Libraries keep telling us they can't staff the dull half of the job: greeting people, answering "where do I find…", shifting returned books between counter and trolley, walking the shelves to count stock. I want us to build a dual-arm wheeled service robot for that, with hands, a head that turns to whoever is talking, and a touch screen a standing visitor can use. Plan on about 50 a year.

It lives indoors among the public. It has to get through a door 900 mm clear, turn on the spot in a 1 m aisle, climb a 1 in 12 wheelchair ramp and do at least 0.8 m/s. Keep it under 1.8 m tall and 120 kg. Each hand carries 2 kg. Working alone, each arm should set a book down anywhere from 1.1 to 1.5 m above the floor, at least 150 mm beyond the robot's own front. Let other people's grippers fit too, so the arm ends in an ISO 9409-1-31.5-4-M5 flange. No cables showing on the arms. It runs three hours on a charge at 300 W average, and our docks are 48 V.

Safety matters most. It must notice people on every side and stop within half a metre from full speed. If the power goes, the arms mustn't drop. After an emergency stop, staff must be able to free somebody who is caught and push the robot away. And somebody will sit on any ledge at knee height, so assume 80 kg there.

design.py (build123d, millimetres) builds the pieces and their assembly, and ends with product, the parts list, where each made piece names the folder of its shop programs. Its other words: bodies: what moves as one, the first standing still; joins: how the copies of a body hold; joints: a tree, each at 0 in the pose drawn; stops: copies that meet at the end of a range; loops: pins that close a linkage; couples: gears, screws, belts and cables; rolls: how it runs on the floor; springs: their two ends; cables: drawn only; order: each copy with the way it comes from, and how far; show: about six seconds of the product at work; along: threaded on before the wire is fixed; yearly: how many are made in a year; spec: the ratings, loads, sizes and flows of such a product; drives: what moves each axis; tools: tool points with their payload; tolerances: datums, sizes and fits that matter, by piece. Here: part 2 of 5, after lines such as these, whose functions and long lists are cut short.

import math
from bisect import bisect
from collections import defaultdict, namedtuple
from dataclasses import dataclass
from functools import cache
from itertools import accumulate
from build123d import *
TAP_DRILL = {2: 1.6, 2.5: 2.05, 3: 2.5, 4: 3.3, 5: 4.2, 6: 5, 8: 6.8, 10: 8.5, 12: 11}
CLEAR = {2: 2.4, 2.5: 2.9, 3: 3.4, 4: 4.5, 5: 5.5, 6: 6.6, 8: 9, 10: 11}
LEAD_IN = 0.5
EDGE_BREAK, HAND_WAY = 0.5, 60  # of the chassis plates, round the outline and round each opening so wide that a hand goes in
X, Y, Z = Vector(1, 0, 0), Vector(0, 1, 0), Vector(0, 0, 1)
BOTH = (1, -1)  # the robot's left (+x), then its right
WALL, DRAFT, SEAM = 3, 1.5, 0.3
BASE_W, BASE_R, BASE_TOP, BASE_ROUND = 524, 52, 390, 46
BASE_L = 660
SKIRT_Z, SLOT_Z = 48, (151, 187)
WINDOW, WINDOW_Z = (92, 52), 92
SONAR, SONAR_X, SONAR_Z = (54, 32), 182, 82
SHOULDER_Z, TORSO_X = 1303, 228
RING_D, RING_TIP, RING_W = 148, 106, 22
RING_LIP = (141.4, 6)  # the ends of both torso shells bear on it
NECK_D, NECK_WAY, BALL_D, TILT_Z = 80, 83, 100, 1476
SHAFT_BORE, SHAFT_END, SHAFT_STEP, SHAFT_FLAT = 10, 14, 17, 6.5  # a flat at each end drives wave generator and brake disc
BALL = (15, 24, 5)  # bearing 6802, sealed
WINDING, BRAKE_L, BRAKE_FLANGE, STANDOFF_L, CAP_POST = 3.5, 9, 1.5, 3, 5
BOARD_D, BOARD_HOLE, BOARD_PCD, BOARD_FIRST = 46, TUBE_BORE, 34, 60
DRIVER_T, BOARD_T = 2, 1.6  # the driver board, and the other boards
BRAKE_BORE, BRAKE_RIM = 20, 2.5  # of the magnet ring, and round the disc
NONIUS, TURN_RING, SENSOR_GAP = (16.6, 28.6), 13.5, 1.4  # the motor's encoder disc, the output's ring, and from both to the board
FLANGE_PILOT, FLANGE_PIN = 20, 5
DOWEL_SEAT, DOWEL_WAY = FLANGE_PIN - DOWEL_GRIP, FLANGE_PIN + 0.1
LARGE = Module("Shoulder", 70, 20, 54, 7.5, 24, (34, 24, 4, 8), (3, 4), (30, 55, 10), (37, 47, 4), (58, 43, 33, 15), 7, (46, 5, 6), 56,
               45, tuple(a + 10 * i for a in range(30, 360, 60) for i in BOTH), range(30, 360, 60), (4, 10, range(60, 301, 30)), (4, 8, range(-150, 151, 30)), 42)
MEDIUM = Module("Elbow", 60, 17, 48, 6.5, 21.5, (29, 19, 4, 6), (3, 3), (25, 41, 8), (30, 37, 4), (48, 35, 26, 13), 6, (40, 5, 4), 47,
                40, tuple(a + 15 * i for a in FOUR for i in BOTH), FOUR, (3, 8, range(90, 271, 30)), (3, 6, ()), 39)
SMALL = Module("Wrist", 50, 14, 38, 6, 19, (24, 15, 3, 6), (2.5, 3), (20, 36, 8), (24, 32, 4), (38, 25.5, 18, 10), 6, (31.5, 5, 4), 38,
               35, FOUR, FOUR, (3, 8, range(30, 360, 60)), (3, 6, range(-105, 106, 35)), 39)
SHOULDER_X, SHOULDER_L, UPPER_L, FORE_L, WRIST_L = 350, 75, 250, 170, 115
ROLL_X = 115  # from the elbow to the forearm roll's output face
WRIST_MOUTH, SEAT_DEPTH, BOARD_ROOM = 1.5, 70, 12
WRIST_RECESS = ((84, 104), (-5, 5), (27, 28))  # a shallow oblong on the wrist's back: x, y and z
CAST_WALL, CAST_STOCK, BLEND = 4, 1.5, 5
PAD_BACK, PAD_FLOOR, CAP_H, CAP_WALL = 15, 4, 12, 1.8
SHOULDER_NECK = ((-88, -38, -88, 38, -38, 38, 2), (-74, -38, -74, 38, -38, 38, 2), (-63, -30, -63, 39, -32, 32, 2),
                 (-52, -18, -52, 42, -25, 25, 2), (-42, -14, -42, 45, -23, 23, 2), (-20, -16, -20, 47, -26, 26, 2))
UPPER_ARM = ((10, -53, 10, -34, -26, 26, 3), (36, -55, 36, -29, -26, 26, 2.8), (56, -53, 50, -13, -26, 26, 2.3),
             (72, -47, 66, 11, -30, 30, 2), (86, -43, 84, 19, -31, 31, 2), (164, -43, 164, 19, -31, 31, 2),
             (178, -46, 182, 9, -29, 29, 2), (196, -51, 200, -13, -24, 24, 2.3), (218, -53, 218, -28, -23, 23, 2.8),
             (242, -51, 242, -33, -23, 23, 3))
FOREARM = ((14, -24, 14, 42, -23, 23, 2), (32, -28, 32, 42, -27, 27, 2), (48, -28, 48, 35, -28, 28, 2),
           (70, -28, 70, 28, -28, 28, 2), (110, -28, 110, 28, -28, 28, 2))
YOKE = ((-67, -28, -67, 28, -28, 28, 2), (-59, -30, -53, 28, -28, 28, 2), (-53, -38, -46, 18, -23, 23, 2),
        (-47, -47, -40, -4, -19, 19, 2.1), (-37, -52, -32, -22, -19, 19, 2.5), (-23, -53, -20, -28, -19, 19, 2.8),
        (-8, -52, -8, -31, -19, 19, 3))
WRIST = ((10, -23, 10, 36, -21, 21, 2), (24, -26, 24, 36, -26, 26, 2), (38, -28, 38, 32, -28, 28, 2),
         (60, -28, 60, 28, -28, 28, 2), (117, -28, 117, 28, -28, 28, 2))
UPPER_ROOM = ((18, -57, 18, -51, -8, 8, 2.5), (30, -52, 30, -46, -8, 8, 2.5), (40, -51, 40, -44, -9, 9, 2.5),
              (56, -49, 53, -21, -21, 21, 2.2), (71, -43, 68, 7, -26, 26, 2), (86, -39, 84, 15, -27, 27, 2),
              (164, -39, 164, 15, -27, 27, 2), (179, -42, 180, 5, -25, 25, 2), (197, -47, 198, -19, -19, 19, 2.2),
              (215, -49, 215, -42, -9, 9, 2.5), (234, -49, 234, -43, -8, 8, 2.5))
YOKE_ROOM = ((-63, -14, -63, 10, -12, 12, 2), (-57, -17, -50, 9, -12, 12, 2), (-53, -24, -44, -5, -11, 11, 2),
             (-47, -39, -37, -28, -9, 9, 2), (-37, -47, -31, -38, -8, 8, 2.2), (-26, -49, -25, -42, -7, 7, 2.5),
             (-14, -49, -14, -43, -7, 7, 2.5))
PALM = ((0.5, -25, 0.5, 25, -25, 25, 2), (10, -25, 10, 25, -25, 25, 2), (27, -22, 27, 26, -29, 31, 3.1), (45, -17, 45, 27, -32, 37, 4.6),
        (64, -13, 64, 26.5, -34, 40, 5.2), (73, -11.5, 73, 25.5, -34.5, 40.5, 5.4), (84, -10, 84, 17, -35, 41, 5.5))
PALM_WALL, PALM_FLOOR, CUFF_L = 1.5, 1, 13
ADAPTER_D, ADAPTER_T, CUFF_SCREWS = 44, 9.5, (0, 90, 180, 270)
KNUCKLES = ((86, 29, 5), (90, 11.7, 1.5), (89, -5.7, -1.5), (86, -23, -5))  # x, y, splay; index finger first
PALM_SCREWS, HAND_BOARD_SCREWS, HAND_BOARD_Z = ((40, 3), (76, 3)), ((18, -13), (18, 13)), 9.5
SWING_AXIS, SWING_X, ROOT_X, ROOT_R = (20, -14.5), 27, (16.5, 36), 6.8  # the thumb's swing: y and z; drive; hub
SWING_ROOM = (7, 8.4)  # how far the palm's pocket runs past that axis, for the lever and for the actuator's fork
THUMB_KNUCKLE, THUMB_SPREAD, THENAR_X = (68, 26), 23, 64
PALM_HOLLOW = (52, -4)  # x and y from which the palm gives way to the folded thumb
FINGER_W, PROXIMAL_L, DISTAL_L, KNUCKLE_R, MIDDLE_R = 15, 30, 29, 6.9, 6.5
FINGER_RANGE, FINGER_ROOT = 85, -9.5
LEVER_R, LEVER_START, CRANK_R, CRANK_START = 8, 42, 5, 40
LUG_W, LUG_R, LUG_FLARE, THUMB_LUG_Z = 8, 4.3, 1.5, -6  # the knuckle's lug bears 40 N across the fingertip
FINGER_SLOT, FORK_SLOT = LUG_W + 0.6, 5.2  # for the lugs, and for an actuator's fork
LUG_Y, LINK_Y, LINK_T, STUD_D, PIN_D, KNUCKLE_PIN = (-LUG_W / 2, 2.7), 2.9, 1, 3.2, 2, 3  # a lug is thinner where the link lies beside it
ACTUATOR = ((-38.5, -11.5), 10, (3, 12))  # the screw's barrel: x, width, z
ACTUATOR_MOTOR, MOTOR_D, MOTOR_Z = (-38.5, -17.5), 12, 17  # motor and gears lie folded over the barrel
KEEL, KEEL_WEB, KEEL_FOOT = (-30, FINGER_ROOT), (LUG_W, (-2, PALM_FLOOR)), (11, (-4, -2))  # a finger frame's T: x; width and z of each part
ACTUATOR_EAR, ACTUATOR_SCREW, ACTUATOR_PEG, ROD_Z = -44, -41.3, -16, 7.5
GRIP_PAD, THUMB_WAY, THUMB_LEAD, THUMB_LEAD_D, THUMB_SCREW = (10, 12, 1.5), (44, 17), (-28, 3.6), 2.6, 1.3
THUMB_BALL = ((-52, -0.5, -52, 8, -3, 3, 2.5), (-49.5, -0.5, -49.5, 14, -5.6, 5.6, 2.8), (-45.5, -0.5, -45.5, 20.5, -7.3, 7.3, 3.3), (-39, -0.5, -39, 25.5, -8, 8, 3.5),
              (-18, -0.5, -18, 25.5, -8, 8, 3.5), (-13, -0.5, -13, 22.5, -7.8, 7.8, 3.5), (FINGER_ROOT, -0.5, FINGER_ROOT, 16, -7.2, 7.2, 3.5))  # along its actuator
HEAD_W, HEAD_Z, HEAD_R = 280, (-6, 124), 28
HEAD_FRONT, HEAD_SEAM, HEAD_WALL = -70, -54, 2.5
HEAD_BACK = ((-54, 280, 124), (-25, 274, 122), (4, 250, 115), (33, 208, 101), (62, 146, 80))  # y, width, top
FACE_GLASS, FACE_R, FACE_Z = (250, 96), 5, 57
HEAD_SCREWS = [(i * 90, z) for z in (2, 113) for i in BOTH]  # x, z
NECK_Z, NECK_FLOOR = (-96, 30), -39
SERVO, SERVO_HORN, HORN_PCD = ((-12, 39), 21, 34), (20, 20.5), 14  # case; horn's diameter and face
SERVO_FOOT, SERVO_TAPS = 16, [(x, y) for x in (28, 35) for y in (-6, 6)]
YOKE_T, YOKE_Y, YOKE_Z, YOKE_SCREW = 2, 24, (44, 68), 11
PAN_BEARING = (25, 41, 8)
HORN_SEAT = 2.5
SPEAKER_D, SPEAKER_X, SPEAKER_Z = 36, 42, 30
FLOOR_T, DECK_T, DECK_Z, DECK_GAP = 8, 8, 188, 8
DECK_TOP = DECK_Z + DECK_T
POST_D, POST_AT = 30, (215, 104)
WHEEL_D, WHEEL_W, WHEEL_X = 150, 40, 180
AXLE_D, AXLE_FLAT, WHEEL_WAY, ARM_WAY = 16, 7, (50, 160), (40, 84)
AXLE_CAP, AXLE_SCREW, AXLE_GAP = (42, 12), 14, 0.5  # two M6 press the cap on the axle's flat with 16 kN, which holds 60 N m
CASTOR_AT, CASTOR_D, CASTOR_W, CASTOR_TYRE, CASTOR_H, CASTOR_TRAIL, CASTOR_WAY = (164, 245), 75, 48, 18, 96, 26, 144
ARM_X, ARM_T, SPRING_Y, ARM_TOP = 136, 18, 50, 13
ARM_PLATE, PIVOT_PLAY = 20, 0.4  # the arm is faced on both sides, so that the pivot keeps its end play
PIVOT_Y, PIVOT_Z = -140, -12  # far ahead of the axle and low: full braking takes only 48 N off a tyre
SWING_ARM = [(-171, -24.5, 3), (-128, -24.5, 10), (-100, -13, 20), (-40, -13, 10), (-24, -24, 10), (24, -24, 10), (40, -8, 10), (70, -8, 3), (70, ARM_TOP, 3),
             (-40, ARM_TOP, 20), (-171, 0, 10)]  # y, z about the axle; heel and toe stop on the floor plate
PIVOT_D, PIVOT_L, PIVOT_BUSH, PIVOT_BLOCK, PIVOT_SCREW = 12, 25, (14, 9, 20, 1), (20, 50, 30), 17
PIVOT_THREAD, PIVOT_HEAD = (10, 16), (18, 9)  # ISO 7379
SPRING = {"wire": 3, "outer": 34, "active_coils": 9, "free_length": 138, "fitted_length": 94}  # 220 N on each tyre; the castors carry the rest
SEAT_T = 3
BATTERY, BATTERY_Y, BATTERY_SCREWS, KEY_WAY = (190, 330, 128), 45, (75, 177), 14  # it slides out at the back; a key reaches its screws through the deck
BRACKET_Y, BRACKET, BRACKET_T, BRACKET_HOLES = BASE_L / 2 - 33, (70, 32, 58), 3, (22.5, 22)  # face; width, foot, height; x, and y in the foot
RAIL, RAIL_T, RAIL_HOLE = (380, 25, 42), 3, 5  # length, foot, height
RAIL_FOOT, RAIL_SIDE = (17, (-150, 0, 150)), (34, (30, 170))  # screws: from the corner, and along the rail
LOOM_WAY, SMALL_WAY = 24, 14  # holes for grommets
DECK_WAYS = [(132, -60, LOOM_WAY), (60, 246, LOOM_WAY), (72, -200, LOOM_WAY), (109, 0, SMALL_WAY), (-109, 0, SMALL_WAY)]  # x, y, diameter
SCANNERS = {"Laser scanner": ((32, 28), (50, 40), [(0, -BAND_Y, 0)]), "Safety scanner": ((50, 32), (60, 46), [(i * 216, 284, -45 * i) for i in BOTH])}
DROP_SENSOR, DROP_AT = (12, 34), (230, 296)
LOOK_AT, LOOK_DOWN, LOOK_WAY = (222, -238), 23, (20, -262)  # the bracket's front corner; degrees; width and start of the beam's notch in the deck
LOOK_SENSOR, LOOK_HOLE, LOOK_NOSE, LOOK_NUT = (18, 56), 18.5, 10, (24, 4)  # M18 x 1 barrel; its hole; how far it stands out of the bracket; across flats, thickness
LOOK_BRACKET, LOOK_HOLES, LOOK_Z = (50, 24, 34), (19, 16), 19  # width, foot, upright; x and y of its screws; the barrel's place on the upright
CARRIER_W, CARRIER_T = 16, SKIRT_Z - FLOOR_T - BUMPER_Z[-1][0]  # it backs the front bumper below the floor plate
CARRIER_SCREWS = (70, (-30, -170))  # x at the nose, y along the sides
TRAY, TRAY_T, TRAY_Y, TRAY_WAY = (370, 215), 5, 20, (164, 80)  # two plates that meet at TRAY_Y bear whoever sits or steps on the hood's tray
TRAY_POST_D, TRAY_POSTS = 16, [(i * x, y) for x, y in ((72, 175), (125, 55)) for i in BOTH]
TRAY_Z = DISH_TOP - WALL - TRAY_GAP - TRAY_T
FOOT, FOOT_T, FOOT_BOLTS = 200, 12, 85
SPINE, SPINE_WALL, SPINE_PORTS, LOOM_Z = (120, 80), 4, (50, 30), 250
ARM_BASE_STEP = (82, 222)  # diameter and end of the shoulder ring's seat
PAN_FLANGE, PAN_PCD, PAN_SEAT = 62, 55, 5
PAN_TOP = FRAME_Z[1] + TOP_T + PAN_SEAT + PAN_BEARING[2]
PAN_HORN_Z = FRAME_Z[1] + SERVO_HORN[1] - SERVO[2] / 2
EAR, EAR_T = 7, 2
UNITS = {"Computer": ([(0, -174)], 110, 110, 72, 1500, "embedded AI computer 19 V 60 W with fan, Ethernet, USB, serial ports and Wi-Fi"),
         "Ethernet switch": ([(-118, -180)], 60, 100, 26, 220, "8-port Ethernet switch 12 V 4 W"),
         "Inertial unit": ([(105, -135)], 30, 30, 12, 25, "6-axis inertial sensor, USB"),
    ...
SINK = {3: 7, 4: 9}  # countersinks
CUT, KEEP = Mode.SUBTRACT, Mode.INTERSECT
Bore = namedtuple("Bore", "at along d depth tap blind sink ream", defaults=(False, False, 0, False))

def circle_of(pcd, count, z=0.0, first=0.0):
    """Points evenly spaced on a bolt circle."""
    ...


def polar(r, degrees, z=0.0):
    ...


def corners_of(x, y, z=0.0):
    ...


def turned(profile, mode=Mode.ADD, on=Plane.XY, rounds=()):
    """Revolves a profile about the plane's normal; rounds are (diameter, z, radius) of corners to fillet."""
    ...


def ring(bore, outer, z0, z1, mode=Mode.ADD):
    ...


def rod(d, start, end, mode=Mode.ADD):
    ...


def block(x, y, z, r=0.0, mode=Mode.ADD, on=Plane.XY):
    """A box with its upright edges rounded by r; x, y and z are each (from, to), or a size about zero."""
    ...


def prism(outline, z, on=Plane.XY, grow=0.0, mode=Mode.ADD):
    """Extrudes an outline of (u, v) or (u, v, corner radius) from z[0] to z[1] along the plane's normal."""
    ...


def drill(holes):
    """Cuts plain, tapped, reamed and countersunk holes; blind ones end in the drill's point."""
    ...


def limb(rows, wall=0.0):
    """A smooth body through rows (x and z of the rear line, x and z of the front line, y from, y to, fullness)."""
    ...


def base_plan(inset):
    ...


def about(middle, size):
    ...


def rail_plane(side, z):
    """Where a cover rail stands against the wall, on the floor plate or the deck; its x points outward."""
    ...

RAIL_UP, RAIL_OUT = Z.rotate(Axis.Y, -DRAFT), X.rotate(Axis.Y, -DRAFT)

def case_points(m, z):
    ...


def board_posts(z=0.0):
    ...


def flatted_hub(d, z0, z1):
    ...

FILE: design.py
def make_roller_ring(sizes, outer):
    bore, d, w = sizes
    p, h, c = (bore + d) / 2, w / 4, w / 2
    with BuildPart() as race:
        if outer:
            turned([(p + 0.5, 0), (d, 0, 0.4), (d, w, 0.4), (p + 0.5, w), (p + 0.5, c + h), (p + 0.5 + 2 * h, c), (p + 0.5, c - h)])
        else:
            turned([(bore, 0, 0.4), (p - 0.5, 0), (p - 0.5, c - h), (p, c - h), (p + 2 * h, c), (p, c + h), (p - 0.5, c + h), (p - 0.5, w), (bore, w, 0.4)])
    return race.part


def make_ball_ring(outer):
    bore, d, w = BALL
    with BuildPart() as race:
        turned([(18.1, 0), (d, 0, 0.3), (d, w, 0.3), (18.1, w)] if outer else [(bore, 0, 0.3), (17.9, 0), (17.9, w), (bore, w, 0.3)])
    return race.part


def make_plain_ring(bore, outer, width):
    with BuildPart() as part:
        ring(bore, outer, 0, width)
    return part.part


def make_lip_seal(m):
    shaft, d, w = m.seal
    with BuildPart() as seal:
        turned([(shaft + 1.5, 0), (d + 0.25, 0), (d + 0.25, w, 0.4), (d - 2, w), (d - 2, 1), (shaft + 3, 1), (shaft + 1.5, 3.5), (shaft, 3.5), (shaft, 2.5)])
    return seal.part


def make_stator(m):
    d, bore = m.motor[:2]
    with BuildPart() as stator:
        ring(bore, d, m.stack_z, m.stack_end)
        turned([(bore + 2.6, m.stack_z - WINDING, 1), (d - 3, m.stack_z - WINDING, 1), (d - 3, m.stack_end + WINDING, 1), (bore + 2.6, m.stack_end + WINDING, 1)])
    return stator.part


def make_rotor(m):
    with BuildPart() as rotor:
        ring(m.motor[2], m.motor[1] - 1, m.stack_z, m.stack_end)
    return rotor.part


def brake_holes():
    return [Bore(p, -Z, 2, 4, tap=True) for p in board_posts(BRAKE_L)]


def make_brake(m):
    room = m.brake_d - 2 * BRAKE_RIM
    with BuildPart() as brake:
        turned([(19, 0), (m.d - 0.5, 0), (m.d - 0.5, BRAKE_FLANGE), (m.brake_d, BRAKE_FLANGE), (m.brake_d, BRAKE_L), (BRAKE_BORE, BRAKE_L),
                (BRAKE_BORE, 3.8), (room, 3.8), (room, 1.9), (19, 1.9)])
        block((m.brake_d / 2 + 0.2, m.d), 16, (0, BRAKE_FLANGE), mode=CUT)  # way through the flange for the bus and the motor's leads
        drill([*(Bore(p, Z, 3.2, BRAKE_FLANGE) for p in case_points(m, 0)), *brake_holes()])
    return brake.part


def make_brake_disc(m):
    with BuildPart() as disc:
        flatted_hub(18, 1.5, 5)
        ring(17, m.brake_d - 2 * BRAKE_RIM - 1, 2.1, 3.6)
    return disc.part


def make_motor_encoder_ring():
    (bore, d), top, hub = NONIUS, BRAKE_L + STANDOFF_L - SENSOR_GAP, BRAKE_BORE - 1
    with BuildPart() as track:
        turned([(SHAFT_END, 5), (hub, 5), (hub, top - 1.2), (d, top - 1.2), (d, top), (bore, top), (bore, 7.5), (SHAFT_END, 7.5)])
    return track.part


# ---------------------------------------------------------------- arm links


def barrel(m):
    """The barrel round a cross joint as cast, with stock and draft on both ends."""
    z0, z1 = m.cap_z - m.face - CAST_STOCK - 3, m.rim + CAST_STOCK + 2
    turned([(0, z0 - 1.5), (m.outer, z0), (m.outer, z1), (0, z1 + 1.5)], on=Plane.XY.rotated((0, 0, 180 * (m is not LARGE))))


def pad(m, x, away):
    """The dished pad that is bolted to a cross joint's output, as cast."""
    z0, z1 = -m.face - PAD_BACK, m.socket - m.face + CAST_STOCK
    turned([(0, z0 - 2), (m.outer, z0 - 1), (m.outer, z1), (0, z1 + 1)], on=Plane((x, 0, 0), away, Z), rounds=[(m.outer, z0, m.d / 7)])


def pocket_d(m):
    return m.output[0] + 11


def blend(part):
    fillet(part.edges(Select.NEW), BLEND)


@cache
def housing_blank(m, rows):
    with BuildPart() as casting:
        barrel(m)
        add(limb(rows))
        blend(casting)
    return casting.part


@cache
def upper_arm_blank():
    with BuildPart() as casting:
        add(limb(UPPER_ARM))
        pad(LARGE, 0, -X)
        pad(MEDIUM, UPPER_L, X)
    return casting.part


@cache
def yoke_blank():
    with BuildPart() as casting:
        add(limb(YOKE))
        pad(SMALL, 0, X)
    return casting.part


def across(m, x=0.0, toward=X):
    """Where a module lies across a link; its cable leaves toward the link's neck."""
    return Plane((x, 0, -m.face), toward, Z)


def lengthwise(x):
    """Where a module lies along a link, with its output face at x and toward the hand."""
    return Plane((x, 0, 0), Z, -X)


def radial_holes(m, z, size, angles, on):
    return [Bore(on.from_local_coords(polar(m.outer / 2, a, z)), on.origin - on.from_local_coords(polar(1, a)), size + 0.2, 3.2, sink=SINK[size]) for a in angles]


def in_neck(on, angle):
    """A module that lies across a link has no wall toward the link's neck."""
    return on.z_dir == Z and not 60 <= angle <= 300


def seat_holes(m, on):
    return radial_holes(m, m.mount_z, m.radial[0], [a for a in m.radial[2] if not in_neck(on, a)], on)


def socket_holes(m, on):
    return radial_holes(m, m.flange_t / 2, m.collar[0], m.collar[2], on)


def module_seat(m, on, mouth, depth):
    """The bore for a module, with the counterbore that its bearing cap stops in."""
    turned([(0, -10), (m.outer + 12, -10), (m.outer + 12, mouth), (m.d + 2.4, mouth), (m.d + 2.4, m.cap_end),
            (m.d, m.cap_end, 0.3), (m.d, depth), (BOARD_D + 1, depth), (BOARD_D + 1, depth + BOARD_ROOM), (0, depth + BOARD_ROOM)], CUT, on)
    drill(seat_holes(m, on))


def flange_socket(m, on):
    """The recess that centres a link on an output flange, and the room for the link that it turns against."""
    turned([(0, 0), (m.d, 0), (m.d, m.socket, 0.3), (m.outer + 3, m.socket), (m.outer + 3, 40), (0, 40)], CUT, on)


def lid_posts(m, z=0.0):
    return circle_of(m.output[0], 2, z, 360 / m.output[2])


def pad_holes(m, x):
    pcd, screw, count = m.output
    z = -m.face - PAD_FLOOR
    return [*(Bore(p + X * x, Z, CLEAR[screw], PAD_FLOOR) for p in circle_of(pcd, count, z, 180 / count)),
            Bore((x + pcd / 2, 0, z), Z, DOWEL_WAY, PAD_FLOOR),
            *(Bore(p + X * x, Z, 2.5, PAD_FLOOR, tap=True) for p in lid_posts(m, z))]


def pad_seats(m, x):
    flange_socket(m, across(m, x))
    turned([(0, 1), (FLANGE_PILOT, 1), (FLANGE_PILOT, -PAD_FLOOR), (pocket_d(m), -PAD_FLOOR), (pocket_d(m), -PAD_BACK),
            (m.outer + 3, -PAD_BACK), (m.outer + 3, -25), (0, -25)], CUT, across(m, x))
    drill(pad_holes(m, x))


def barrel_link(m, rows, toward):
    add(housing_blank(m, rows))
    add(limb(rows, CAST_WALL), mode=CUT)
    module_seat(m, across(m, 0, toward), m.cap_z, m.board_z + 20)
    ring(0, m.outer + 12, m.rim, m.rim + 10, CUT)


def make_shoulder_link():
    with BuildPart() as link:
        barrel_link(LARGE, SHOULDER_NECK, -X)
        flange_socket(LARGE, lengthwise(-SHOULDER_L))
        drill(socket_holes(LARGE, lengthwise(-SHOULDER_L)))
    return link.part


def make_upper_arm():
    with BuildPart() as link:
        add(upper_arm_blank())
        add(limb(UPPER_ROOM), mode=CUT)
        pad_seats(LARGE, 0)
        pad_seats(MEDIUM, UPPER_L)
    return link.part


def make_forearm():
    with BuildPart() as link:
        barrel_link(MEDIUM, FOREARM, X)
        module_seat(SMALL, lengthwise(ROLL_X), SMALL.cap_z, SEAT_DEPTH)
    return link.part


def make_wrist_yoke():
    with BuildPart() as link:
        add(yoke_blank())
        add(limb(YOKE_ROOM), mode=CUT)
        pad_seats(SMALL, 0)
        flange_socket(SMALL, lengthwise(ROLL_X - FORE_L))
        drill(socket_holes(SMALL, lengthwise(ROLL_X - FORE_L)))
    return link.part


def make_wrist_link():
    with BuildPart() as link:
        barrel_link(SMALL, WRIST, X)
        module_seat(SMALL, lengthwise(WRIST_L), WRIST_MOUTH, SEAT_DEPTH)
        x, y, (floor, _) = WRIST_RECESS
        block(x, y, (floor, SMALL.outer), 4, CUT)
    return link.part


CAP_SEAT = DRIVER_T + CAP_POST - 3.5  # where the cap's posts stand, above the barrel's rim


def make_joint_cap(m):
    round_, inner = m.d / 7, m.d - 2.8
    with BuildPart() as cap:
        turned([(0, CAP_H + 1), (m.d / 2, CAP_H + 1), (m.outer, CAP_H - 0.5), (m.outer, 0), (m.d - 0.5, 0), (m.d - 0.5, -1.5, 0.3), (inner, -1.5),
                (inner, CAP_H - CAP_WALL), (0, CAP_H - CAP_WALL)], rounds=[(m.outer, CAP_H - 0.5, round_), (m.d / 2, CAP_H + 1, 100), (inner, CAP_H - CAP_WALL, 5)])
        for p in board_posts():
            rod(6.4, p + Z * CAP_SEAT, p + Z * (CAP_H - 1))
            turned([(0, 0), (2.4, 0), (2.4, CAP_SEAT + 1.5), (4.3, CAP_SEAT + 1.5), (4.3, 20), (0, 20)], CUT, Plane(p))
    return cap.part


def make_pad_lid(m):
    d, deep = pocket_d(m), PAD_BACK - PAD_FLOOR
    with BuildPart() as lid:
        turned([(0, -2.5), (d / 2, -2.5), (d + 3, -1, 0.4), (d + 3, 0), (d - 0.5, 0), (d - 0.5, 1.5, 0.3), (d - 3.5, 1.5), (d - 3.5, 0), (0, 0)],
               rounds=[(d / 2, -2.5, 100)])
        for p in lid_posts(m):
            rod(7.2, p - Z * 0.5, p + Z * deep)
            turned([(0, -5), (5, -5), (5, deep - 4.5), (2.9, deep - 4.5), (2.9, 20), (0, 20)], CUT, Plane(p))
    return lid.part


# ---------------------------------------------------------------- hand

DRIVE_PIN = Vector(-math.sin(math.radians(LEVER_START)), 0, math.cos(math.radians(LEVER_START))) * LEVER_R
TIP_STUD = Vector(-math.sin(math.radians(CRANK_START)), 0, math.cos(math.radians(CRANK_START))) * CRANK_R
ROOT_STUD = Vector(TIP_STUD.X, 0, -TIP_STUD.Z)
LINK_SPAN = X * PROXIMAL_L + TIP_STUD - ROOT_STUD
STROKE = LEVER_R * math.sin(math.radians(FINGER_RANGE - LEVER_START)) - DRIVE_PIN.X
PILOT = {2.2: 1.8, 2.9: 2.3, 4.2: 3.3}  # holes for thread-forming screws


def finger_plane(k, thumb=1):
    x, y, splay = KNUCKLES[k]
    return Plane((x, thumb * y, 0), polar(1, thumb * splay), Z)


def swing_plane(thumb=1):
    return Plane((SWING_X, thumb * SWING_AXIS[0], SWING_AXIS[1]), thumb * Y, Z)


def thumb_plane(thumb=1):
    at = (THUMB_KNUCKLE[0], thumb * (SWING_AXIS[0] + THUMB_KNUCKLE[1]), SWING_AXIS[1])
    return Plane(at, polar(1, thumb * THUMB_SPREAD), polar(1, thumb * (THUMB_SPREAD + 90)))


def thumb_drive_plane(thumb=1):
    """The thumb's actuator is turned about its rod, so that the motor lies on the side of the palm."""
    on = thumb_plane(thumb)
    return Plane(on.from_local_coords(Z * ROD_Z) + Z * ROD_Z, on.x_dir, -Z)


def cross_rod(d, at, y, mode=Mode.ADD, on=Plane.XY):
    rod(d, on.from_local_coords(Vector(at) + Y * y[0]), on.from_local_coords(Vector(at) + Y * y[1]), mode)


def upright_rod(d, x, z, mode=Mode.ADD, on=Plane.XY):
    rod(d, on.from_local_coords((x, 0, z[0])), on.from_local_coords((x, 0, z[1])), mode)


def lever(a, ra, b, rb, y, on=Plane.XY):
    """Two round ends in the x-z plane and the tangents between them, from y[0] to y[1]."""
    span = Vector(b) - Vector(a)
    side = Plane(on.from_local_coords(Vector(a) + Y * y[0]), on.from_local_coords(span) - on.origin, on.y_dir)
    touch, end = polar(1, math.degrees(math.acos((ra - rb) / span.length))), X * span.length
    with BuildSketch(side) as outline:
        with BuildLine():
            upper = Line(touch * ra, end + touch * rb)
            lower = Line(*[(p.X, -p.Y) for p in (upper @ 1, upper @ 0)])
            ThreePointArc(upper @ 1, end + X * rb, lower @ 0)
            ThreePointArc(lower @ 1, -X * ra, upper @ 0)
        make_face()
    extrude(outline.sketch, y[1] - y[0], dir=on.y_dir)


def knuckle_lug(on=Plane.XY, z=(KEEL_FOOT[1][0], ACTUATOR[2][0])):
    """The eye that a finger hangs on, flared at its root and relieved for the link."""
    half = LUG_W / 2
    flank = [(FINGER_ROOT - 3, half), (FINGER_ROOT, half), (FINGER_ROOT, half + LUG_FLARE), (FINGER_ROOT + LUG_FLARE, half, 3), (-LUG_R / 2, half)]
    prism(flank + [(x, -y, *r) for x, y, *r in flank[::-1]], z, on)
    cross_rod(2 * LUG_R, (0, 0, 0), (-half, half), on=on)
    block((ROOT_STUD.X - 3, 10), (-10, -0.4), (-LUG_W, -LUG_Y[1]), 3, CUT, Plane(on.origin, on.x_dir, -on.y_dir))
    for at, r in (((0, 0, 0), LUG_R - 0.2), ((FINGER_ROOT, 0, -1), 2.7)):
        lever(at, r, ROOT_STUD, 2.1, LUG_Y, on)
    cross_rod(STUD_D, ROOT_STUD, (0, half), on=on)
    cross_rod(KNUCKLE_PIN + 0.2, (0, 0, 0), (-5, 5), CUT, on)


def make_finger_frame():
    with BuildPart() as frame:
        block((ACTUATOR_EAR, FINGER_ROOT), ACTUATOR[1], (PALM_FLOOR, ACTUATOR[2][0]), 1)
        for wide, z in (KEEL_WEB, KEEL_FOOT):
            block(KEEL, wide, z)
        knuckle_lug()
        upright_rod(2.5, ACTUATOR_SCREW, (0, 5), CUT)
        upright_rod(3.2, ACTUATOR_PEG, (-1.5, 5), CUT)
    return frame.part


def make_proximal_phalanx():
    half, middle = FINGER_W / 2, X * PROXIMAL_L
    with BuildPart() as phalanx:
        lever((0, 0, 0), KNUCKLE_R, middle, MIDDLE_R, (-half, half))
        fillet(phalanx.edges().group_by(Axis.Y)[0] + phalanx.edges().group_by(Axis.Y)[-1], 3)
        lever((0, 0, 0), 5, DRIVE_PIN, 2.6, (-5, 5))
        prism([(-15, -10), (40, -10), (40, 12), (23, 12), (23, 5), (-1, 5), (-3.3, 3.3), (-15, 3.3)], about(0, FINGER_SLOT), Plane.XZ, mode=CUT)
        block((-15, 4), FORK_SLOT, (0, 12), mode=CUT)
        block(about(PROXIMAL_L / 2, GRIP_PAD[0] + 0.6), FINGER_W + 1, (-10, -MIDDLE_R + 0.5), mode=CUT)
        for d, at in ((KNUCKLE_PIN, (0, 0, 0)), (PIN_D, middle), (PIN_D, DRIVE_PIN)):
            cross_rod(d, at, (-half - 1, half + 1), CUT)
    return phalanx.part


def make_distal_phalanx():
    half, tip = FINGER_W / 2 - 0.3, MIDDLE_R - 0.7
    with BuildPart() as phalanx:
        lever((0, 0, 0), MIDDLE_R, X * (DISTAL_L - tip), tip, (-half, half))
        fillet(phalanx.edges().group_by(Axis.Y)[0] + phalanx.edges().group_by(Axis.Y)[-1], 4.5)
        block((-10, MIDDLE_R + 0.5), 20, 20, mode=CUT)
        lever((0, 0, 0), 3, X * 10, 4, LUG_Y)
        lever((0, 0, 0), 2.9, TIP_STUD, 2.2, LUG_Y)
        cross_rod(STUD_D, TIP_STUD, (0, LUG_W / 2))
        cross_rod(PIN_D + 0.2, (0, 0, 0), (-5, 5), CUT)
        block(about(DISTAL_L - 10, GRIP_PAD[0] + 0.6), FINGER_W + 1, (-10, -MIDDLE_R + 1.5), mode=CUT)
    return phalanx.part


def make_finger_link():
    with BuildPart() as link:
        with BuildSketch():
            Rectangle(LINK_SPAN.length, 2.4, align=(Align.MIN, Align.CENTER))
            with Locations((0, 0), (LINK_SPAN.length, 0)):
                Circle(STUD_D / 2 + 1.1)
                Circle(STUD_D / 2 + 0.1, mode=CUT)
        extrude(amount=LINK_T)
    return link.part


def make_grip_pad():
    with BuildPart() as rubber:
        block(*GRIP_PAD[:2], (0, GRIP_PAD[2]), 2)
    return rubber.part


def cuff_holes():
    """Radial holes of the hand's cuff; the hand's x is the adapter's -z."""
    on = lengthwise(0)
    return [Bore(on.from_local_coords(polar(PALM[0][3], a, -5)), on.origin - on.from_local_coords(polar(1, a)), CLEAR[3], 4, sink=7) for a in CUFF_SCREWS]


def trim_at_knuckles(back=0.0):
    for k in range(len(KNUCKLES)):
        block((FINGER_ROOT - back, 20), (-20 if k == 3 else -8.7 - back, 20 if k == 0 else 8.7 + back), 60, mode=CUT, on=finger_plane(k))


@cache
def palm():
    axis = Vector(0, *SWING_AXIS)
    with BuildPart() as body:
        add(limb(PALM))
        block((CUFF_L, 100), 100, (PALM_FLOOR, 40), mode=CUT)
        trim_at_knuckles()
        block((ROOT_X[0] - 0.4, THENAR_X), (axis.Y - 8.5, 60), (-40, axis.Z + 8.5), mode=CUT)  # room for the thumb
        block((PALM_HOLLOW[0], 120), (PALM_HOLLOW[1], 60), (-40, axis.Z + FINGER_W / 2 + 0.5), 12, CUT)
        turned([(0, 10), (2 * ROOT_R, 10, 3), (2 * ROOT_R, ROOT_X[0] - 0.4), (0, ROOT_X[0] - 0.4)], on=Plane(axis, Y, X))
        lever((0, 0, 0), 3.2, (0, 0, 9.5), 3.3, (SWING_X - ROOT_X[1] - 5.4, SWING_X - ROOT_X[1] - 0.4), swing_plane())
        rod(3, axis + X * (ROOT_X[0] - 5.1), axis + X * (ROOT_X[1] + 6), CUT)
        turned([(0, 0), (ADAPTER_D + 2.2, 0), (ADAPTER_D + 0.2, -1), (ADAPTER_D + 0.2, -ADAPTER_T), (17, -ADAPTER_T), (17, -CUFF_L - 2), (0, -CUFF_L - 2)], CUT, lengthwise(0))
        drill(cuff_holes())
        for reach, wide in zip(SWING_ROOM, (ACTUATOR[1] + 0.8, FORK_SLOT)):
            block((ACTUATOR_EAR - 0.3, reach), wide, (ACTUATOR[2][0], 20), mode=CUT, on=swing_plane())
        block((ACTUATOR_MOTOR[0] - 0.5, ACTUATOR_MOTOR[1] + 0.5), MOTOR_D + 0.8, (ACTUATOR[2][1], 20), mode=CUT, on=swing_plane())
        upright_rod(PILOT[2.2], ACTUATOR_SCREW, (-2, 4), CUT, swing_plane())
        upright_rod(3.2, ACTUATOR_PEG, (-1.5, 4), CUT, swing_plane())
        for on in map(finger_plane, range(len(KNUCKLES))):
            upright_rod(PILOT[2.2], ACTUATOR_SCREW, (-5, 2), CUT, on)
            for wide, (low, high) in (KEEL_WEB, KEEL_FOOT):  # the T-slot holds the finger down in a grasp
                block((KEEL[0] - 0.5, 0), wide + 0.4, (low - 0.2, high + 0.2), mode=CUT, on=on)
        rod(3, (*THUMB_WAY, -10), (*THUMB_WAY, 2), CUT)
        for x, y in HAND_BOARD_SCREWS:
            turned([(0, 0), (5, 0), (5, HAND_BOARD_Z), (PILOT[2.2], HAND_BOARD_Z), (PILOT[2.2], 2), (0, 2)], on=Plane((x, y, 0)))
        for x, y in PALM_SCREWS:
            rod(PILOT[2.2], (x, y, PALM_FLOOR - 8), (x, y, PALM_FLOOR + 1), CUT)
    return body.part


@cache
def palm_cover():
    with BuildPart() as room:
        add(limb(PALM, PALM_WALL))
        trim_at_knuckles(PALM_WALL)
        for x, y in PALM_SCREWS:
            turned([(0, 0), (5.6, 0), (5.6, 3.5), (6.2, 4), (6.2, 30), (0, 30)], CUT, Plane((x, y, 0)))
    with BuildPart() as cover:
        add(limb(PALM))
        block((CUFF_L + SEAM, 100), 100, (PALM_FLOOR, 40), mode=KEEP)
        trim_at_knuckles()
        add(room.part, mode=CUT)
        for on in map(finger_plane, range(len(KNUCKLES))):
            block((ACTUATOR[0][1] - 1, 0), ACTUATOR[1] + 0.6, (0, ACTUATOR[2][0] + 0.2), mode=CUT, on=on)
            block((ACTUATOR[0][1] - 1, 0), 4, (0, ROD_Z + 2), mode=CUT, on=on)
        for x, y in PALM_SCREWS:
            turned([(0, 0), (2.5, 0), (2.5, 11), (4.5, 11), (4.5, 30), (0, 30)], CUT, Plane((x, y, 0)))
    return cover.part


def thumb_hull(on, z):
    """The ball of the thumb between two heights, hollowed for its actuator."""
    add(on * limb(THUMB_BALL))
    block(120, 20, z, mode=KEEP, on=on)
    block((ACTUATOR[0][0] - 0.3, ACTUATOR[0][1] + 0.3), ACTUATOR[1] + 0.4, (ACTUATOR[2][0], ACTUATOR[2][1] + 0.2), mode=CUT, on=on)
    block((ACTUATOR_EAR - 0.3, -20), ACTUATOR[1] + 0.4, (ACTUATOR[2][0], ACTUATOR[2][0] + 2), 1, CUT, on)


@cache
def thumb_base():
    axis, on, inner = Vector(0, *SWING_AXIS), thumb_drive_plane(), THUMB_BALL[3][5] + SEAM
    with BuildPart() as base:
        thumb_hull(on, (-5, ACTUATOR[2][0] + 2))
        end_on = Plane(on.origin, on.y_dir, on.x_dir)
        block((inner, ROD_Z - THUMB_LUG_Z), about(ROD_Z, FINGER_W), (ACTUATOR_EAR, FINGER_ROOT), 2, on=end_on)  # the beam from the hub to the knuckle
        block((ACTUATOR[1] / 2 + 0.5, ROD_Z + 3), (0.2, ACTUATOR[2][0] + 1.8), (ACTUATOR_EAR, FINGER_ROOT), on=end_on)
        rod(2 * ROOT_R, axis + X * ROOT_X[0], axis + X * ROOT_X[1])
        lever((0, 0, 0), 5, DRIVE_PIN, 2.6, (-5, 5), swing_plane())
        with BuildPart(mode=CUT):  # room for the actuator's fork
            block((-15, 1.5), FORK_SLOT, (-4, 15), on=swing_plane())
            cross_rod(7.4, (0, 0, 0), (-5, 5), CUT, swing_plane())
        cross_rod(PIN_D, DRIVE_PIN, (-6, 6), CUT, swing_plane())
        rod(3.2, axis, axis + X * (ROOT_X[1] + 1), CUT)
        upright_rod(2.5, ACTUATOR_SCREW, (-3, 4), CUT, on)
        upright_rod(4.5, ACTUATOR_SCREW, (-3, THUMB_SCREW), CUT, on)
        cross_rod(THUMB_LEAD_D, (THUMB_LEAD[0], 0, THUMB_LEAD[1]), (0, 15), CUT, on)
        block(about(THUMB_LEAD[0], THUMB_LEAD_D), (0, inner), (THUMB_LEAD[1], ROD_Z), mode=CUT, on=on)  # as far as the beam, the lead's way is open to the cover
        upright_rod(3.2, ACTUATOR_PEG, (-1.5, 4), CUT, on)
    return base.part


def make_thumb_cover():
    along = (ACTUATOR_MOTOR[0] - 0.3, ACTUATOR_MOTOR[1] + 0.3)
    with BuildPart() as cover:
        thumb_hull(Plane.XY, (ACTUATOR[2][0] + 2, 30))
        block(along, MOTOR_D + 0.4, (0, MOTOR_Z), mode=CUT)
        rod(MOTOR_D + 0.4, *((x, 0, MOTOR_Z) for x in along), CUT)
        block((FINGER_ROOT - 3 - SEAM, 0), 20, (0, ROD_Z + FINGER_SLOT / 2), mode=CUT)  # room for rod and knuckle lug
        upright_rod(PILOT[2.2], ACTUATOR_SCREW, (0, 12), CUT)
    return cover.part


def handed(shape, thumb, lug=False):
    """The piece as drawn for the right hand (thumb 1), or mirrored for the left."""
    with BuildPart() as piece:
        add(shape)
        if thumb < 0:
            mirror(about=Plane.XZ, mode=Mode.REPLACE)
        if lug:
            knuckle_lug(thumb_plane(thumb), (THUMB_LUG_Z, ROD_Z - ACTUATOR[1] / 2 - SEAM))
    return piece.part


def make_right_palm():
    return handed(palm(), 1)


def make_left_palm():
    return handed(palm(), -1)


def make_right_palm_cover():
    return handed(palm_cover(), 1)


def make_left_palm_cover():
    return handed(palm_cover(), -1)


def make_right_thumb_base():
    return handed(thumb_base(), 1, lug=True)


def make_left_thumb_base():
    return handed(thumb_base(), -1, lug=True)


def adapter_holes():
    pcd, screw, count = SMALL.output
    return [*(Bore(p, Z, CLEAR[screw], ADAPTER_T) for p in circle_of(pcd, count, -ADAPTER_T, 180 / count)),
            Bore(polar(pcd / 2, 0, -ADAPTER_T), Z, DOWEL_WAY, ADAPTER_T),
            *(Bore(polar(ADAPTER_D / 2, a, -5), -polar(1, a), 3, 6, tap=True, blind=True) for a in CUFF_SCREWS)]


def adapter_profile():
    return [(SMALL_WAY, -ADAPTER_T, LEAD_IN), (ADAPTER_D, -ADAPTER_T, LEAD_IN), (ADAPTER_D, 0, 0.3), (FLANGE_PILOT - 0.04, 0),
            (FLANGE_PILOT - 0.04, 2.5, LEAD_IN), (SMALL_WAY, 2.5, LEAD_IN)]


def make_hand_adapter():
    with BuildPart() as adapter:
        turned(adapter_profile())
        for hole in adapter_holes()[:4]:
            rod(9.5, hole.at, hole.at + Z * (ADAPTER_T - PAD_FLOOR), CUT)
        drill(adapter_holes())
    return adapter.part


def make_hand_controller():
    with BuildPart() as board:
        block((15, 36), 40, (0, BOARD_T), 5)
        block((22, 30), 22, (BOARD_T, BOARD_T + 2))
        drill([Bore((x, y, 0), Z, 2.5, BOARD_T) for x, y in HAND_BOARD_SCREWS])
    return board.part


def make_finger_actuator():
    with BuildPart() as case:
        block(*ACTUATOR, 1)
        block(ACTUATOR_MOTOR, ACTUATOR[1], (ACTUATOR[2][1], MOTOR_Z), 1)
        rod(MOTOR_D, *((x, 0, MOTOR_Z) for x in ACTUATOR_MOTOR))
        block((ACTUATOR_EAR, -20), ACTUATOR[1], (ACTUATOR[2][0], ACTUATOR[2][0] + 2), 1)
        upright_rod(3, ACTUATOR_PEG, (0, 4))
        upright_rod(2.4, ACTUATOR_SCREW, (0, 6), CUT)
        rod(3.1, (ACTUATOR[0][0] + 6, 0, ROD_Z), (0, 0, ROD_Z), CUT)
    return case.part


def make_finger_actuator_rod():
    with BuildPart() as ram:
        rod(3, (ACTUATOR[0][0] + 6, 0, ROD_Z), (DRIVE_PIN.X - 2, 0, ROD_Z))
        block(about(DRIVE_PIN.X, 5), 4, (4.8, 10.6))
        block(about(DRIVE_PIN.X, PIN_D + 0.1), 5, (0, LEVER_R + 1.2), mode=CUT)
    return ram.part


# ---------------------------------------------------------------- neck and head


def head_section(y, width, top, inset):
    with BuildSketch(Plane.XZ.offset(-y)) as section:
        with Locations((0, (HEAD_Z[0] + top) / 2)):
            RectangleRounded(width - 2 * inset, top - HEAD_Z[0] - 2 * inset, HEAD_R - inset)
    return section.sketch

def make_head_bezel():
    with BuildPart() as bezel:
        extrude(head_section(HEAD_SEAM, HEAD_W, HEAD_Z[1], 0), HEAD_SEAM - HEAD_FRONT)
        fillet(bezel.edges().group_by(Axis.Y)[0], 6)
        extrude(head_section(HEAD_SEAM, HEAD_W, HEAD_Z[1], HEAD_WALL), HEAD_SEAM - HEAD_FRONT - 4.5, mode=CUT)
        block(FACE_GLASS[0] + 0.8, about(FACE_Z, FACE_GLASS[1] + 0.8), (-HEAD_FRONT - 2, 80), FACE_R + 0.4, CUT, Plane.XZ)  # rebate for the glass
        block(FACE_GLASS[0] - 10, about(FACE_Z, FACE_GLASS[1] - 8), (60, 80), 4, CUT, Plane.XZ)
        for x, z in HEAD_SCREWS:
            rod(7.5, (x, HEAD_FRONT + 4, z), (x, HEAD_SEAM, z))
            rod(PILOT[2.9], (x, HEAD_SEAM - 9, z), (x, HEAD_SEAM, z), CUT)
    return bezel.part


def make_head_shell():
    back = HEAD_BACK[-1][0]
    with BuildPart() as room:
        loft([head_section(*row, HEAD_WALL * (1 + k / 10)) for k, row in enumerate(HEAD_BACK)])
        block(HEAD_W, (back - HEAD_WALL, back + 1), 300, mode=CUT)
        for x, z in HEAD_SCREWS:
            rod(12, (x, HEAD_SEAM, z), (x, back, z), CUT)
    with BuildPart() as shell:
        loft([head_section(*row, 0) for row in HEAD_BACK])
        fillet(shell.edges().group_by(Axis.Y)[-1], 5)
        add(room.part, mode=CUT)
        for i in BOTH:
            block(about(i * (HEAD_W / 2 - HEAD_WALL - 1.2), 2), (HEAD_SEAM - 3, HEAD_SEAM + 14), about(sum(HEAD_Z) / 2, 50))  # locating tongues
            block(about(i * (HEAD_W / 2 - HEAD_WALL), 2), (HEAD_SEAM, HEAD_SEAM + 10), about(sum(HEAD_Z) / 2, 50))
            rod(11, (i * YOKE_SCREW, YOKE_Y, sum(YOKE_Z) / 2), (i * YOKE_SCREW, back - 1, sum(YOKE_Z) / 2))
            rod(PILOT[4.2], (i * YOKE_SCREW, YOKE_Y, sum(YOKE_Z) / 2), (i * YOKE_SCREW, YOKE_Y + 19, sum(YOKE_Z) / 2), CUT)
        block(120, (YOKE_Y + 21, back - 1), about(sum(YOKE_Z) / 2, 3))  # rib
        for x, z in HEAD_SCREWS:
            rod(3.3, (x, HEAD_SEAM - 1, z), (x, back, z), CUT)
            rod(7.5, (x, HEAD_SEAM + 2.5, z), (x, back + 1, z), CUT)
        rod(BALL_D + 2, (0, 0, HEAD_Z[0] - 1), (0, 0, 2), CUT)
        for k in range(-2, 3):  # speaker slots
            block(about(SPEAKER_X, 26 - 4 * abs(k)), about(SPEAKER_Z + 5 * k, 2.4), about(-back, 10), 1, CUT, Plane.XZ)
    return shell.part


def make_neck():
    horn, seat, hub = PAN_HORN_Z - TILT_Z, PAN_TOP - TILT_Z, PAN_BEARING[0] - 0.2
    with BuildPart() as neck:
        Sphere(BALL_D / 2)
        rod(NECK_D, (0, 0, NECK_Z[0]), (0, 0, 0))
        Sphere(BALL_D / 2 - WALL, mode=CUT)
        ring(0, BALL_D + 1, NECK_Z[1], BALL_D, CUT)
        rod(NECK_D - 2 * WALL, (0, 0, NECK_Z[0]), (0, 0, BALL_D), CUT)
        turned([(6, horn), (hub, horn, LEAD_IN), (hub, seat), (hub + 5, seat), (hub + 5, NECK_FLOOR - 10, 6), (NECK_D - WALL, NECK_FLOOR - 10),
                (NECK_D - WALL, NECK_FLOOR), (hub - 5, NECK_FLOOR), (hub - 5, horn + HORN_SEAT), (6, horn + HORN_SEAT)])
        drill([Bore(p, Z, CLEAR[2.5], 4) for p in circle_of(HORN_PCD, 4, horn)])
        drill([Bore((0, i * SERVO_FOOT, NECK_FLOOR), -Z, PILOT[2.9], 8) for i in BOTH])
        drill([Bore(p, -Z, 6.5, 12) for p in circle_of(PAN_PCD, 4, NECK_FLOOR, 45)])  # the key's way to the bearing housing
        block(24, (22, 35), (NECK_FLOOR - 20, NECK_FLOOR), 6, CUT)  # cable way
    return neck.part


def make_head_yoke():
    half, bend = SERVO_HORN[1], YOKE_T
    with BuildPart() as yoke:
        prism([(-half - YOKE_T, -20), (-half - YOKE_T, YOKE_Y, bend + YOKE_T), (half + YOKE_T, YOKE_Y, bend + YOKE_T), (half + YOKE_T, -20),
               (half, -20), (half, YOKE_Y - YOKE_T, bend), (-half, YOKE_Y - YOKE_T, bend), (-half, -20)], (-20, YOKE_Z[1]))
        prism(yoke_cheek(YOKE_Y), (-40, 40), Plane.YZ, mode=KEEP)
        drill([Bore((-40, 0, i * HORN_PCD / 2), X, CLEAR[2.5], 80) for i in BOTH])
        drill([Bore((i * YOKE_SCREW, YOKE_Y, sum(YOKE_Z) / 2), -Y, 4.5, 5) for i in BOTH])
    return yoke.part


def yoke_cheek(to_y):
    """Outline (y, z, radius) of a cheek, as far back as to_y."""
    return [(to_y, YOKE_Z[1]), (-10, YOKE_Z[1], 12), (-10, -12, 8), (10, -12, 8), (10, YOKE_Z[0], 3), (to_y, YOKE_Z[0])]


def ring_holes():
    return [Bore(polar(ARM_BASE_STEP[0] / 2 + 4, a, ARM_BASE_STEP[1] - TORSO_X - SEAM - 8), -polar(1, a), CLEAR[3], 5, sink=7) for a in (90, 270)]


def make_shoulder_ring():
    seat = ARM_BASE_STEP[1] - TORSO_X - SEAM
    with BuildPart() as collar:
        turned([(ARM_BASE_STEP[0] + 0.4, seat - 16, LEAD_IN), (ARM_BASE_STEP[0] + 8, seat - 16), (ARM_BASE_STEP[0] + 8, RING_W - 3), (RING_TIP, RING_W - 3),
                (RING_D - 24, RING_W - 10), (RING_D - 10, 3), (RING_D - 10, -RING_LIP[1]), (RING_LIP[0], -RING_LIP[1], 1), (RING_LIP[0], 0),
                (RING_D, 0), (RING_D - 16, RING_W - 6), (RING_TIP, RING_W),
                (LARGE.outer + 0.6, RING_W), (LARGE.outer + 0.6, seat), (ARM_BASE_STEP[0] + 0.4, seat)],
               rounds=[(RING_D - 16, RING_W - 6, 20), (RING_TIP, RING_W, 10)])
        drill(ring_holes())
    return collar.part


# ---------------------------------------------------------------- chassis, column and shoulder frame

WALL_Y = BASE_L / 2 - WALL
BLOCK_FACE = ARM_X - ARM_T / 2 - PIVOT_BUSH[3] - PIVOT_PLAY / 2
SHOULDER_SINK = PIVOT_L - ARM_T - 2 * PIVOT_BUSH[3] - PIVOT_PLAY


def rail_screws(z):
    return [rail_plane(side, z).from_local_coords((-RAIL_FOOT[0], y, RAIL_T)) for side in BOTH for y in RAIL_FOOT[1]]


def battery_screws(z=0.0):
    return [p + Y * BATTERY_Y for p in corners_of(*BATTERY_SCREWS, z)]


def drop_sensors():
    return corners_of(*DROP_AT, SKIRT_Z)[::2]


def unit_places(name):
    return [Vector(x, y, DECK_TOP) for x, y in UNITS[name][0]]


def unit_ears(name):
    return [Y * (j * (UNITS[name][2] / 2 + EAR)) for j in BOTH]


def down_through(t, points, d, **kind):
    return [Bore((p.X, p.Y, t), -Z, d, t, **kind) for p in points]


def open_rims(face):
    """The outline of a plate's face, and its large openings."""
    return [wire for wire in face.wires() if max(wire.bounding_box().size) > HAND_WAY]


def chassis_plate(outline, t, holes):
    with BuildPart() as plate:
        extrude(outline, t)
        chamfer([e for face in plate.faces().filter_by(Plane.XY) for wire in open_rims(face) for e in wire.edges()], EDGE_BREAK)
        drill(holes)
    return plate.part


def pivot_screws(side):
    return [Vector(side * (BLOCK_FACE - PIVOT_BLOCK[0] / 2), PIVOT_Y + j * PIVOT_SCREW) for j in BOTH]


def carrier_screws():
    (nose, sides), middle = CARRIER_SCREWS, CARRIER_W / 2
    corner = Vector(BASE_W / 2 - BASE_R, BASE_R - BASE_L / 2) + polar(BASE_R - middle, -45)
    left = [(nose, middle - BASE_L / 2), (corner.X, corner.Y), *((BASE_W / 2 - middle, y) for y in sides)]
    return [Vector(i * x, y) for x, y in left for i in BOTH]


def carrier_holes():
    return [Bore(p, Z, CLEAR[4], CARRIER_T, sink=SINK[4]) for p in carrier_screws()]


def carrier_outline():
    with BuildSketch() as plan:
        add(base_plan(0))
        add(base_plan(CARRIER_W), mode=CUT)
        Rectangle(2 * BASE_W, BASE_L, align=(Align.CENTER, Align.MIN), mode=CUT)
        with Locations(corners_of(*CASTOR_AT)):
            Circle(CASTOR_WAY / 2, mode=CUT)
    return plan.sketch


def make_bumper_carrier():
    return chassis_plate(carrier_outline(), CARRIER_T, carrier_holes())


def floor_holes():
    """The threads are tapped from the open underside, where their mouths are chamfered."""
    tapped = {4: rail_screws(SKIRT_Z) + carrier_screws() + corners_of(BRACKET_HOLES[0], BRACKET_Y - BRACKET_HOLES[1]), 6: battery_screws(), DROP_SENSOR[0]: drop_sensors()}
    return [*(Bore((p.X, p.Y, 0), Z, d, FLOOR_T, tap=True, sink=d + 2 * EDGE_BREAK) for d, points in tapped.items() for p in points),
            *(Bore(p, Z, CLEAR[6], FLOOR_T) for side in BOTH for p in pivot_screws(side))]


def floor_outline():
    with BuildSketch() as plan:
        RectangleRounded(BASE_W, BASE_L, BASE_R)
        with Locations(corners_of(*CASTOR_AT)):
            Circle(CASTOR_WAY / 2, mode=CUT)
        with GridLocations(2 * WHEEL_X, 0, 2, 1):
            RectangleRounded(*WHEEL_WAY, 8, mode=CUT)
        with Locations(corners_of(*POST_AT)):
            Circle(CLEAR[8] / 2, mode=CUT)
        with GridLocations(2 * (ARM_X - ARM_T / 2 - 4) + ARM_WAY[0], 0, 2, 1):  # each swing arm's belly dips into the plate
            RectangleRounded(*ARM_WAY, 4, mode=CUT)
    return plan.sketch


def make_floor_plate():
    return chassis_plate(floor_outline(), FLOOR_T, floor_holes())


def foot_bolts(z=0.0):
    return [Vector(i * FOOT_BOLTS, j * FOOT_BOLTS, z) for i in (-1, 0, 1) for j in (-1, 0, 1) if i or j]


def scanner_planes(name):
    return [Plane((x, y, DECK_TOP), polar(1, turn), Z) for x, y, turn in SCANNERS[name][2]]


def scanner_ears(name):
    return [X * (i * (SCANNERS[name][1][0] / 2 + EAR)) for i in BOTH]


def scanner_screws(name):
    return [on.from_local_coords(p) for on in scanner_planes(name) for p in scanner_ears(name)]


def look_corner(side):
    return Vector(side * LOOK_AT[0], LOOK_AT[1], DECK_TOP)


def look_screws(corner=Vector()):
    return [corner + Vector(i * LOOK_HOLES[0], LOOK_HOLES[1], BRACKET_T) for i in BOTH]


def tray_plane(end):
    return Plane((0, TRAY_Y, TRAY_Z), end * X, Z)


def tray_posts(z=0.0):
    return [Vector(x, TRAY_Y + end * y, z) for end in BOTH for x, y in TRAY_POSTS]


def deck_holes():
    ears = [at + ear for name in UNITS for at in unit_places(name) for ear in unit_ears(name)]
    sensors = [*(p for name in SCANNERS for p in scanner_screws(name)), *(p for side in BOTH for p in look_screws(look_corner(side)))]
    return [*down_through(DECK_T, rail_screws(DECK_TOP) + sensors + ears, 4, tap=True), *down_through(DECK_T, tray_posts(), CLEAR[6]),
            *down_through(DECK_T, [Vector(i * ARM_X, SPRING_Y) for i in BOTH], 6, tap=True),
            *down_through(DECK_T, foot_bolts(), 8, tap=True)]


def deck_outline():
    with BuildSketch() as plan:
        add(base_plan(DECK_GAP))
        with Locations(corners_of(*POST_AT) + corners_of(*CASTOR_AT)):
            Circle(CLEAR[8] / 2, mode=CUT)
        with Locations(corners_of(*SPINE_PORTS)):  # room for the spine's screw heads
            Circle(8, mode=CUT)
        with Locations(battery_screws()):
            Circle(KEY_WAY / 2, mode=CUT)
        for (d, _), _, places in SCANNERS.values():
            with Locations([p[:2] for p in places]):
                Circle(d / 2 + 1, mode=CUT)
        with Locations([(i * LOOK_AT[0], LOOK_WAY[1]) for i in BOTH]):
            RectangleRounded(LOOK_WAY[0], BASE_L / 2, 5, align=(Align.CENTER, Align.MAX), mode=CUT)
        for x, y, d in DECK_WAYS:
            with Locations((x, y)):
                Circle(d / 2, mode=CUT)
    return plan.sketch


def make_deck():
    return chassis_plate(deck_outline(), DECK_T, deck_holes())


def post_holes(length, lower, upper=8):
    return [Bore((0, 0, z), way, m, min(18, 2.5 * m), tap=True, blind=True) for z, way, m in ((0, Z, lower), (length, -Z, upper))]


def make_post(length, lower, upper=8, d=POST_D):
    with BuildPart() as post:
        ring(0, d, 0, length)
        drill(post_holes(length, lower, upper))
    return post.part


def tray_outline():
    with BuildSketch() as plan:
        with Locations((0, 1)):
            RectangleRounded(TRAY[0], TRAY[1] - 1, 8, align=(Align.CENTER, Align.MIN))
        RectangleRounded(TRAY_WAY[0], 2 * TRAY_WAY[1], 10, mode=CUT)
    return plan.sketch


def tray_holes():
    return down_through(TRAY_T, map(Vector, TRAY_POSTS), CLEAR[4], sink=SINK[4])


def make_tray_plate():
    with BuildPart() as plate:
        extrude(tray_outline(), TRAY_T)
        drill(tray_holes())
    return plate.part


def swing_arm_holes():
    return [Bore((0, 0, ARM_T), -Z, AXLE_D, ARM_T, ream=True), Bore((PIVOT_Y, PIVOT_Z, ARM_T), -Z, PIVOT_BUSH[0], ARM_T, ream=True),
            *(Bore((j * AXLE_SCREW, AXLE_FLAT - AXLE_GAP, ARM_T / 2), -Y, 6, 14, tap=True, blind=True) for j in BOTH),
            Bore((SPRING_Y, ARM_TOP, ARM_T / 2), -Y, 6, 11, tap=True, blind=True)]


def make_swing_arm():
    with BuildPart() as arm:
        prism(SWING_ARM, (0, ARM_T))
        block(AXLE_CAP[0] + AXLE_GAP, (AXLE_FLAT - AXLE_GAP, ARM_TOP), (0, ARM_T), mode=CUT)  # notch for the axle cap
        drill(swing_arm_holes())
    return arm.part


def axle_cap_holes():
    return down_through(AXLE_CAP[1], [Y * (j * AXLE_SCREW) for j in BOTH], CLEAR[6])


def make_axle_cap():
    with BuildPart() as cap:
        block(ARM_T, AXLE_CAP[0], (0, AXLE_CAP[1]))
        drill(axle_cap_holes())
    return cap.part


def pivot_block_holes():
    at = (PIVOT_BLOCK[0] / 2, 0, WHEEL_D / 2 + PIVOT_Z - SKIRT_Z)
    return [Bore(at, -X, PIVOT_THREAD[0], PIVOT_BLOCK[0], tap=True), *(Bore((0, j * PIVOT_SCREW, 0), Z, 6, 14, tap=True, blind=True) for j in BOTH)]


def make_pivot_block():
    mouth = Vector(pivot_block_holes()[0].at)
    with BuildPart() as pivot:
        block(*PIVOT_BLOCK[:2], (0, PIVOT_BLOCK[2]))
        drill(pivot_block_holes())
        rod(PIVOT_D, mouth, mouth - X * SHOULDER_SINK, CUT)
    return pivot.part


def spring_seat_profile():
    spigot = SPRING["outer"] - 2 * SPRING["wire"] - 1
    return [(CLEAR[6], 0), (38, 0, LEAD_IN), (38, SEAT_T, LEAD_IN), (spigot, SEAT_T), (spigot, 14, 1), (12, 14), (12, 4), (CLEAR[6], 4)]


def make_spring_seat():
    with BuildPart() as seat:
        turned(spring_seat_profile())
    return seat.part


def make_wheel_spring():
    return make_plain_ring(SPRING["outer"] - 2 * SPRING["wire"], SPRING["outer"], SPRING["fitted_length"])


def make_sensor_bracket():
    (width, foot, high), t = BRACKET, BRACKET_T
    with BuildPart() as bracket:
        prism([(0, high), (0, 0, 2 * t), (foot, 0), (foot, t), (t, t, t), (t, high)], about(0, width), Plane.YZ)
        drill([Bore((i * BRACKET_HOLES[0], BRACKET_HOLES[1], 0), Z, CLEAR[4], t) for i in BOTH])
        drill([Bore((i * BRACKET_HOLES[0], 0, WINDOW_Z - SKIRT_Z), Y, CLEAR[3], t) for i in BOTH])
    return bracket.part


LOOK_UP, LOOK_AHEAD = Z.rotate(Axis.X, LOOK_DOWN), -Y.rotate(Axis.X, LOOK_DOWN)


def make_drop_sensor_bracket():
    (width, foot, high), t = LOOK_BRACKET, BRACKET_T
    tip, inner = LOOK_UP * high, LOOK_UP * high - LOOK_AHEAD * t
    with BuildPart() as bracket:
        prism([(tip.Y, tip.Z), (0, 0, 2 * t), (foot, 0), (foot, t), (t * math.tan(math.radians(45 - LOOK_DOWN / 2)), t, t), (inner.Y, inner.Z)], about(0, width), Plane.YZ)
        drill([Bore(LOOK_UP * LOOK_Z, -LOOK_AHEAD, LOOK_HOLE, t), *down_through(t, look_screws(), CLEAR[4])])
    return bracket.part


def rail_taps():
    return [Bore(RAIL_UP * RAIL_SIDE[0] + Y * (j * y), -RAIL_OUT, 4, RAIL_T, tap=True) for j in BOTH for y in RAIL_SIDE[1]]


def make_cover_rail():
    (length, foot, high), t = RAIL, RAIL_T
    tip, inner = RAIL_UP * high, RAIL_UP * high - RAIL_OUT * t
    with BuildPart() as rail:
        prism([(tip.X, tip.Z), (0, 0, 2 * t), (-foot, 0), (-foot, t), (-t * math.tan(math.radians(45 + DRAFT / 2)), t, t), (inner.X, inner.Z)], about(0, length), Plane.XZ)
        drill(rail_taps() + down_through(t, [Vector(-RAIL_FOOT[0], y) for y in RAIL_FOOT[1]], RAIL_HOLE))
    return rail.part


def make_camera_window():
    with BuildPart() as pane:
        block(WINDOW[0] + 12, WINDOW[1] + 12, (0, 2), 4)
    return pane.part


def make_sonar_insert():
    with BuildPart() as insert:
        block(SONAR[0] - 0.8, SONAR[1] - 0.8, (0, WALL), 3.6)
        block(SONAR[0] - 0.8, SONAR[1] + 12, (-2, 0), 3.6)
        for k in range(-2, 3):
            block(SONAR[0] - 12, about(4.5 * k, 2), 20, 0.9, CUT)
    return insert.part


def foot_outline():
    with BuildSketch() as plan:
        RectangleRounded(FOOT, FOOT, 12)
    return plan.sketch


def foot_holes():
    return down_through(FOOT_T, foot_bolts() + corners_of(*SPINE_PORTS), CLEAR[8])


def make_column_foot():
    with BuildPart() as plate:
        extrude(foot_outline(), FOOT_T)
        drill(foot_holes())
    return plate.part


def spine_section():
    with BuildSketch() as void:
        Rectangle(SPINE[0] - 2 * SPINE_WALL, SPINE[1] - 2 * SPINE_WALL)
        with Locations(corners_of(SPINE_PORTS[0] + 7.5, SPINE_PORTS[1] + 7.5)):
            RectangleRounded(30, 30, 7.5, mode=CUT)
    with BuildSketch() as section:
        RectangleRounded(*SPINE, 8)
        add(void.sketch, mode=CUT)
        with Locations(corners_of(*SPINE_PORTS)):
            Circle(TAP_DRILL[8] / 2, mode=CUT)
    return section.sketch
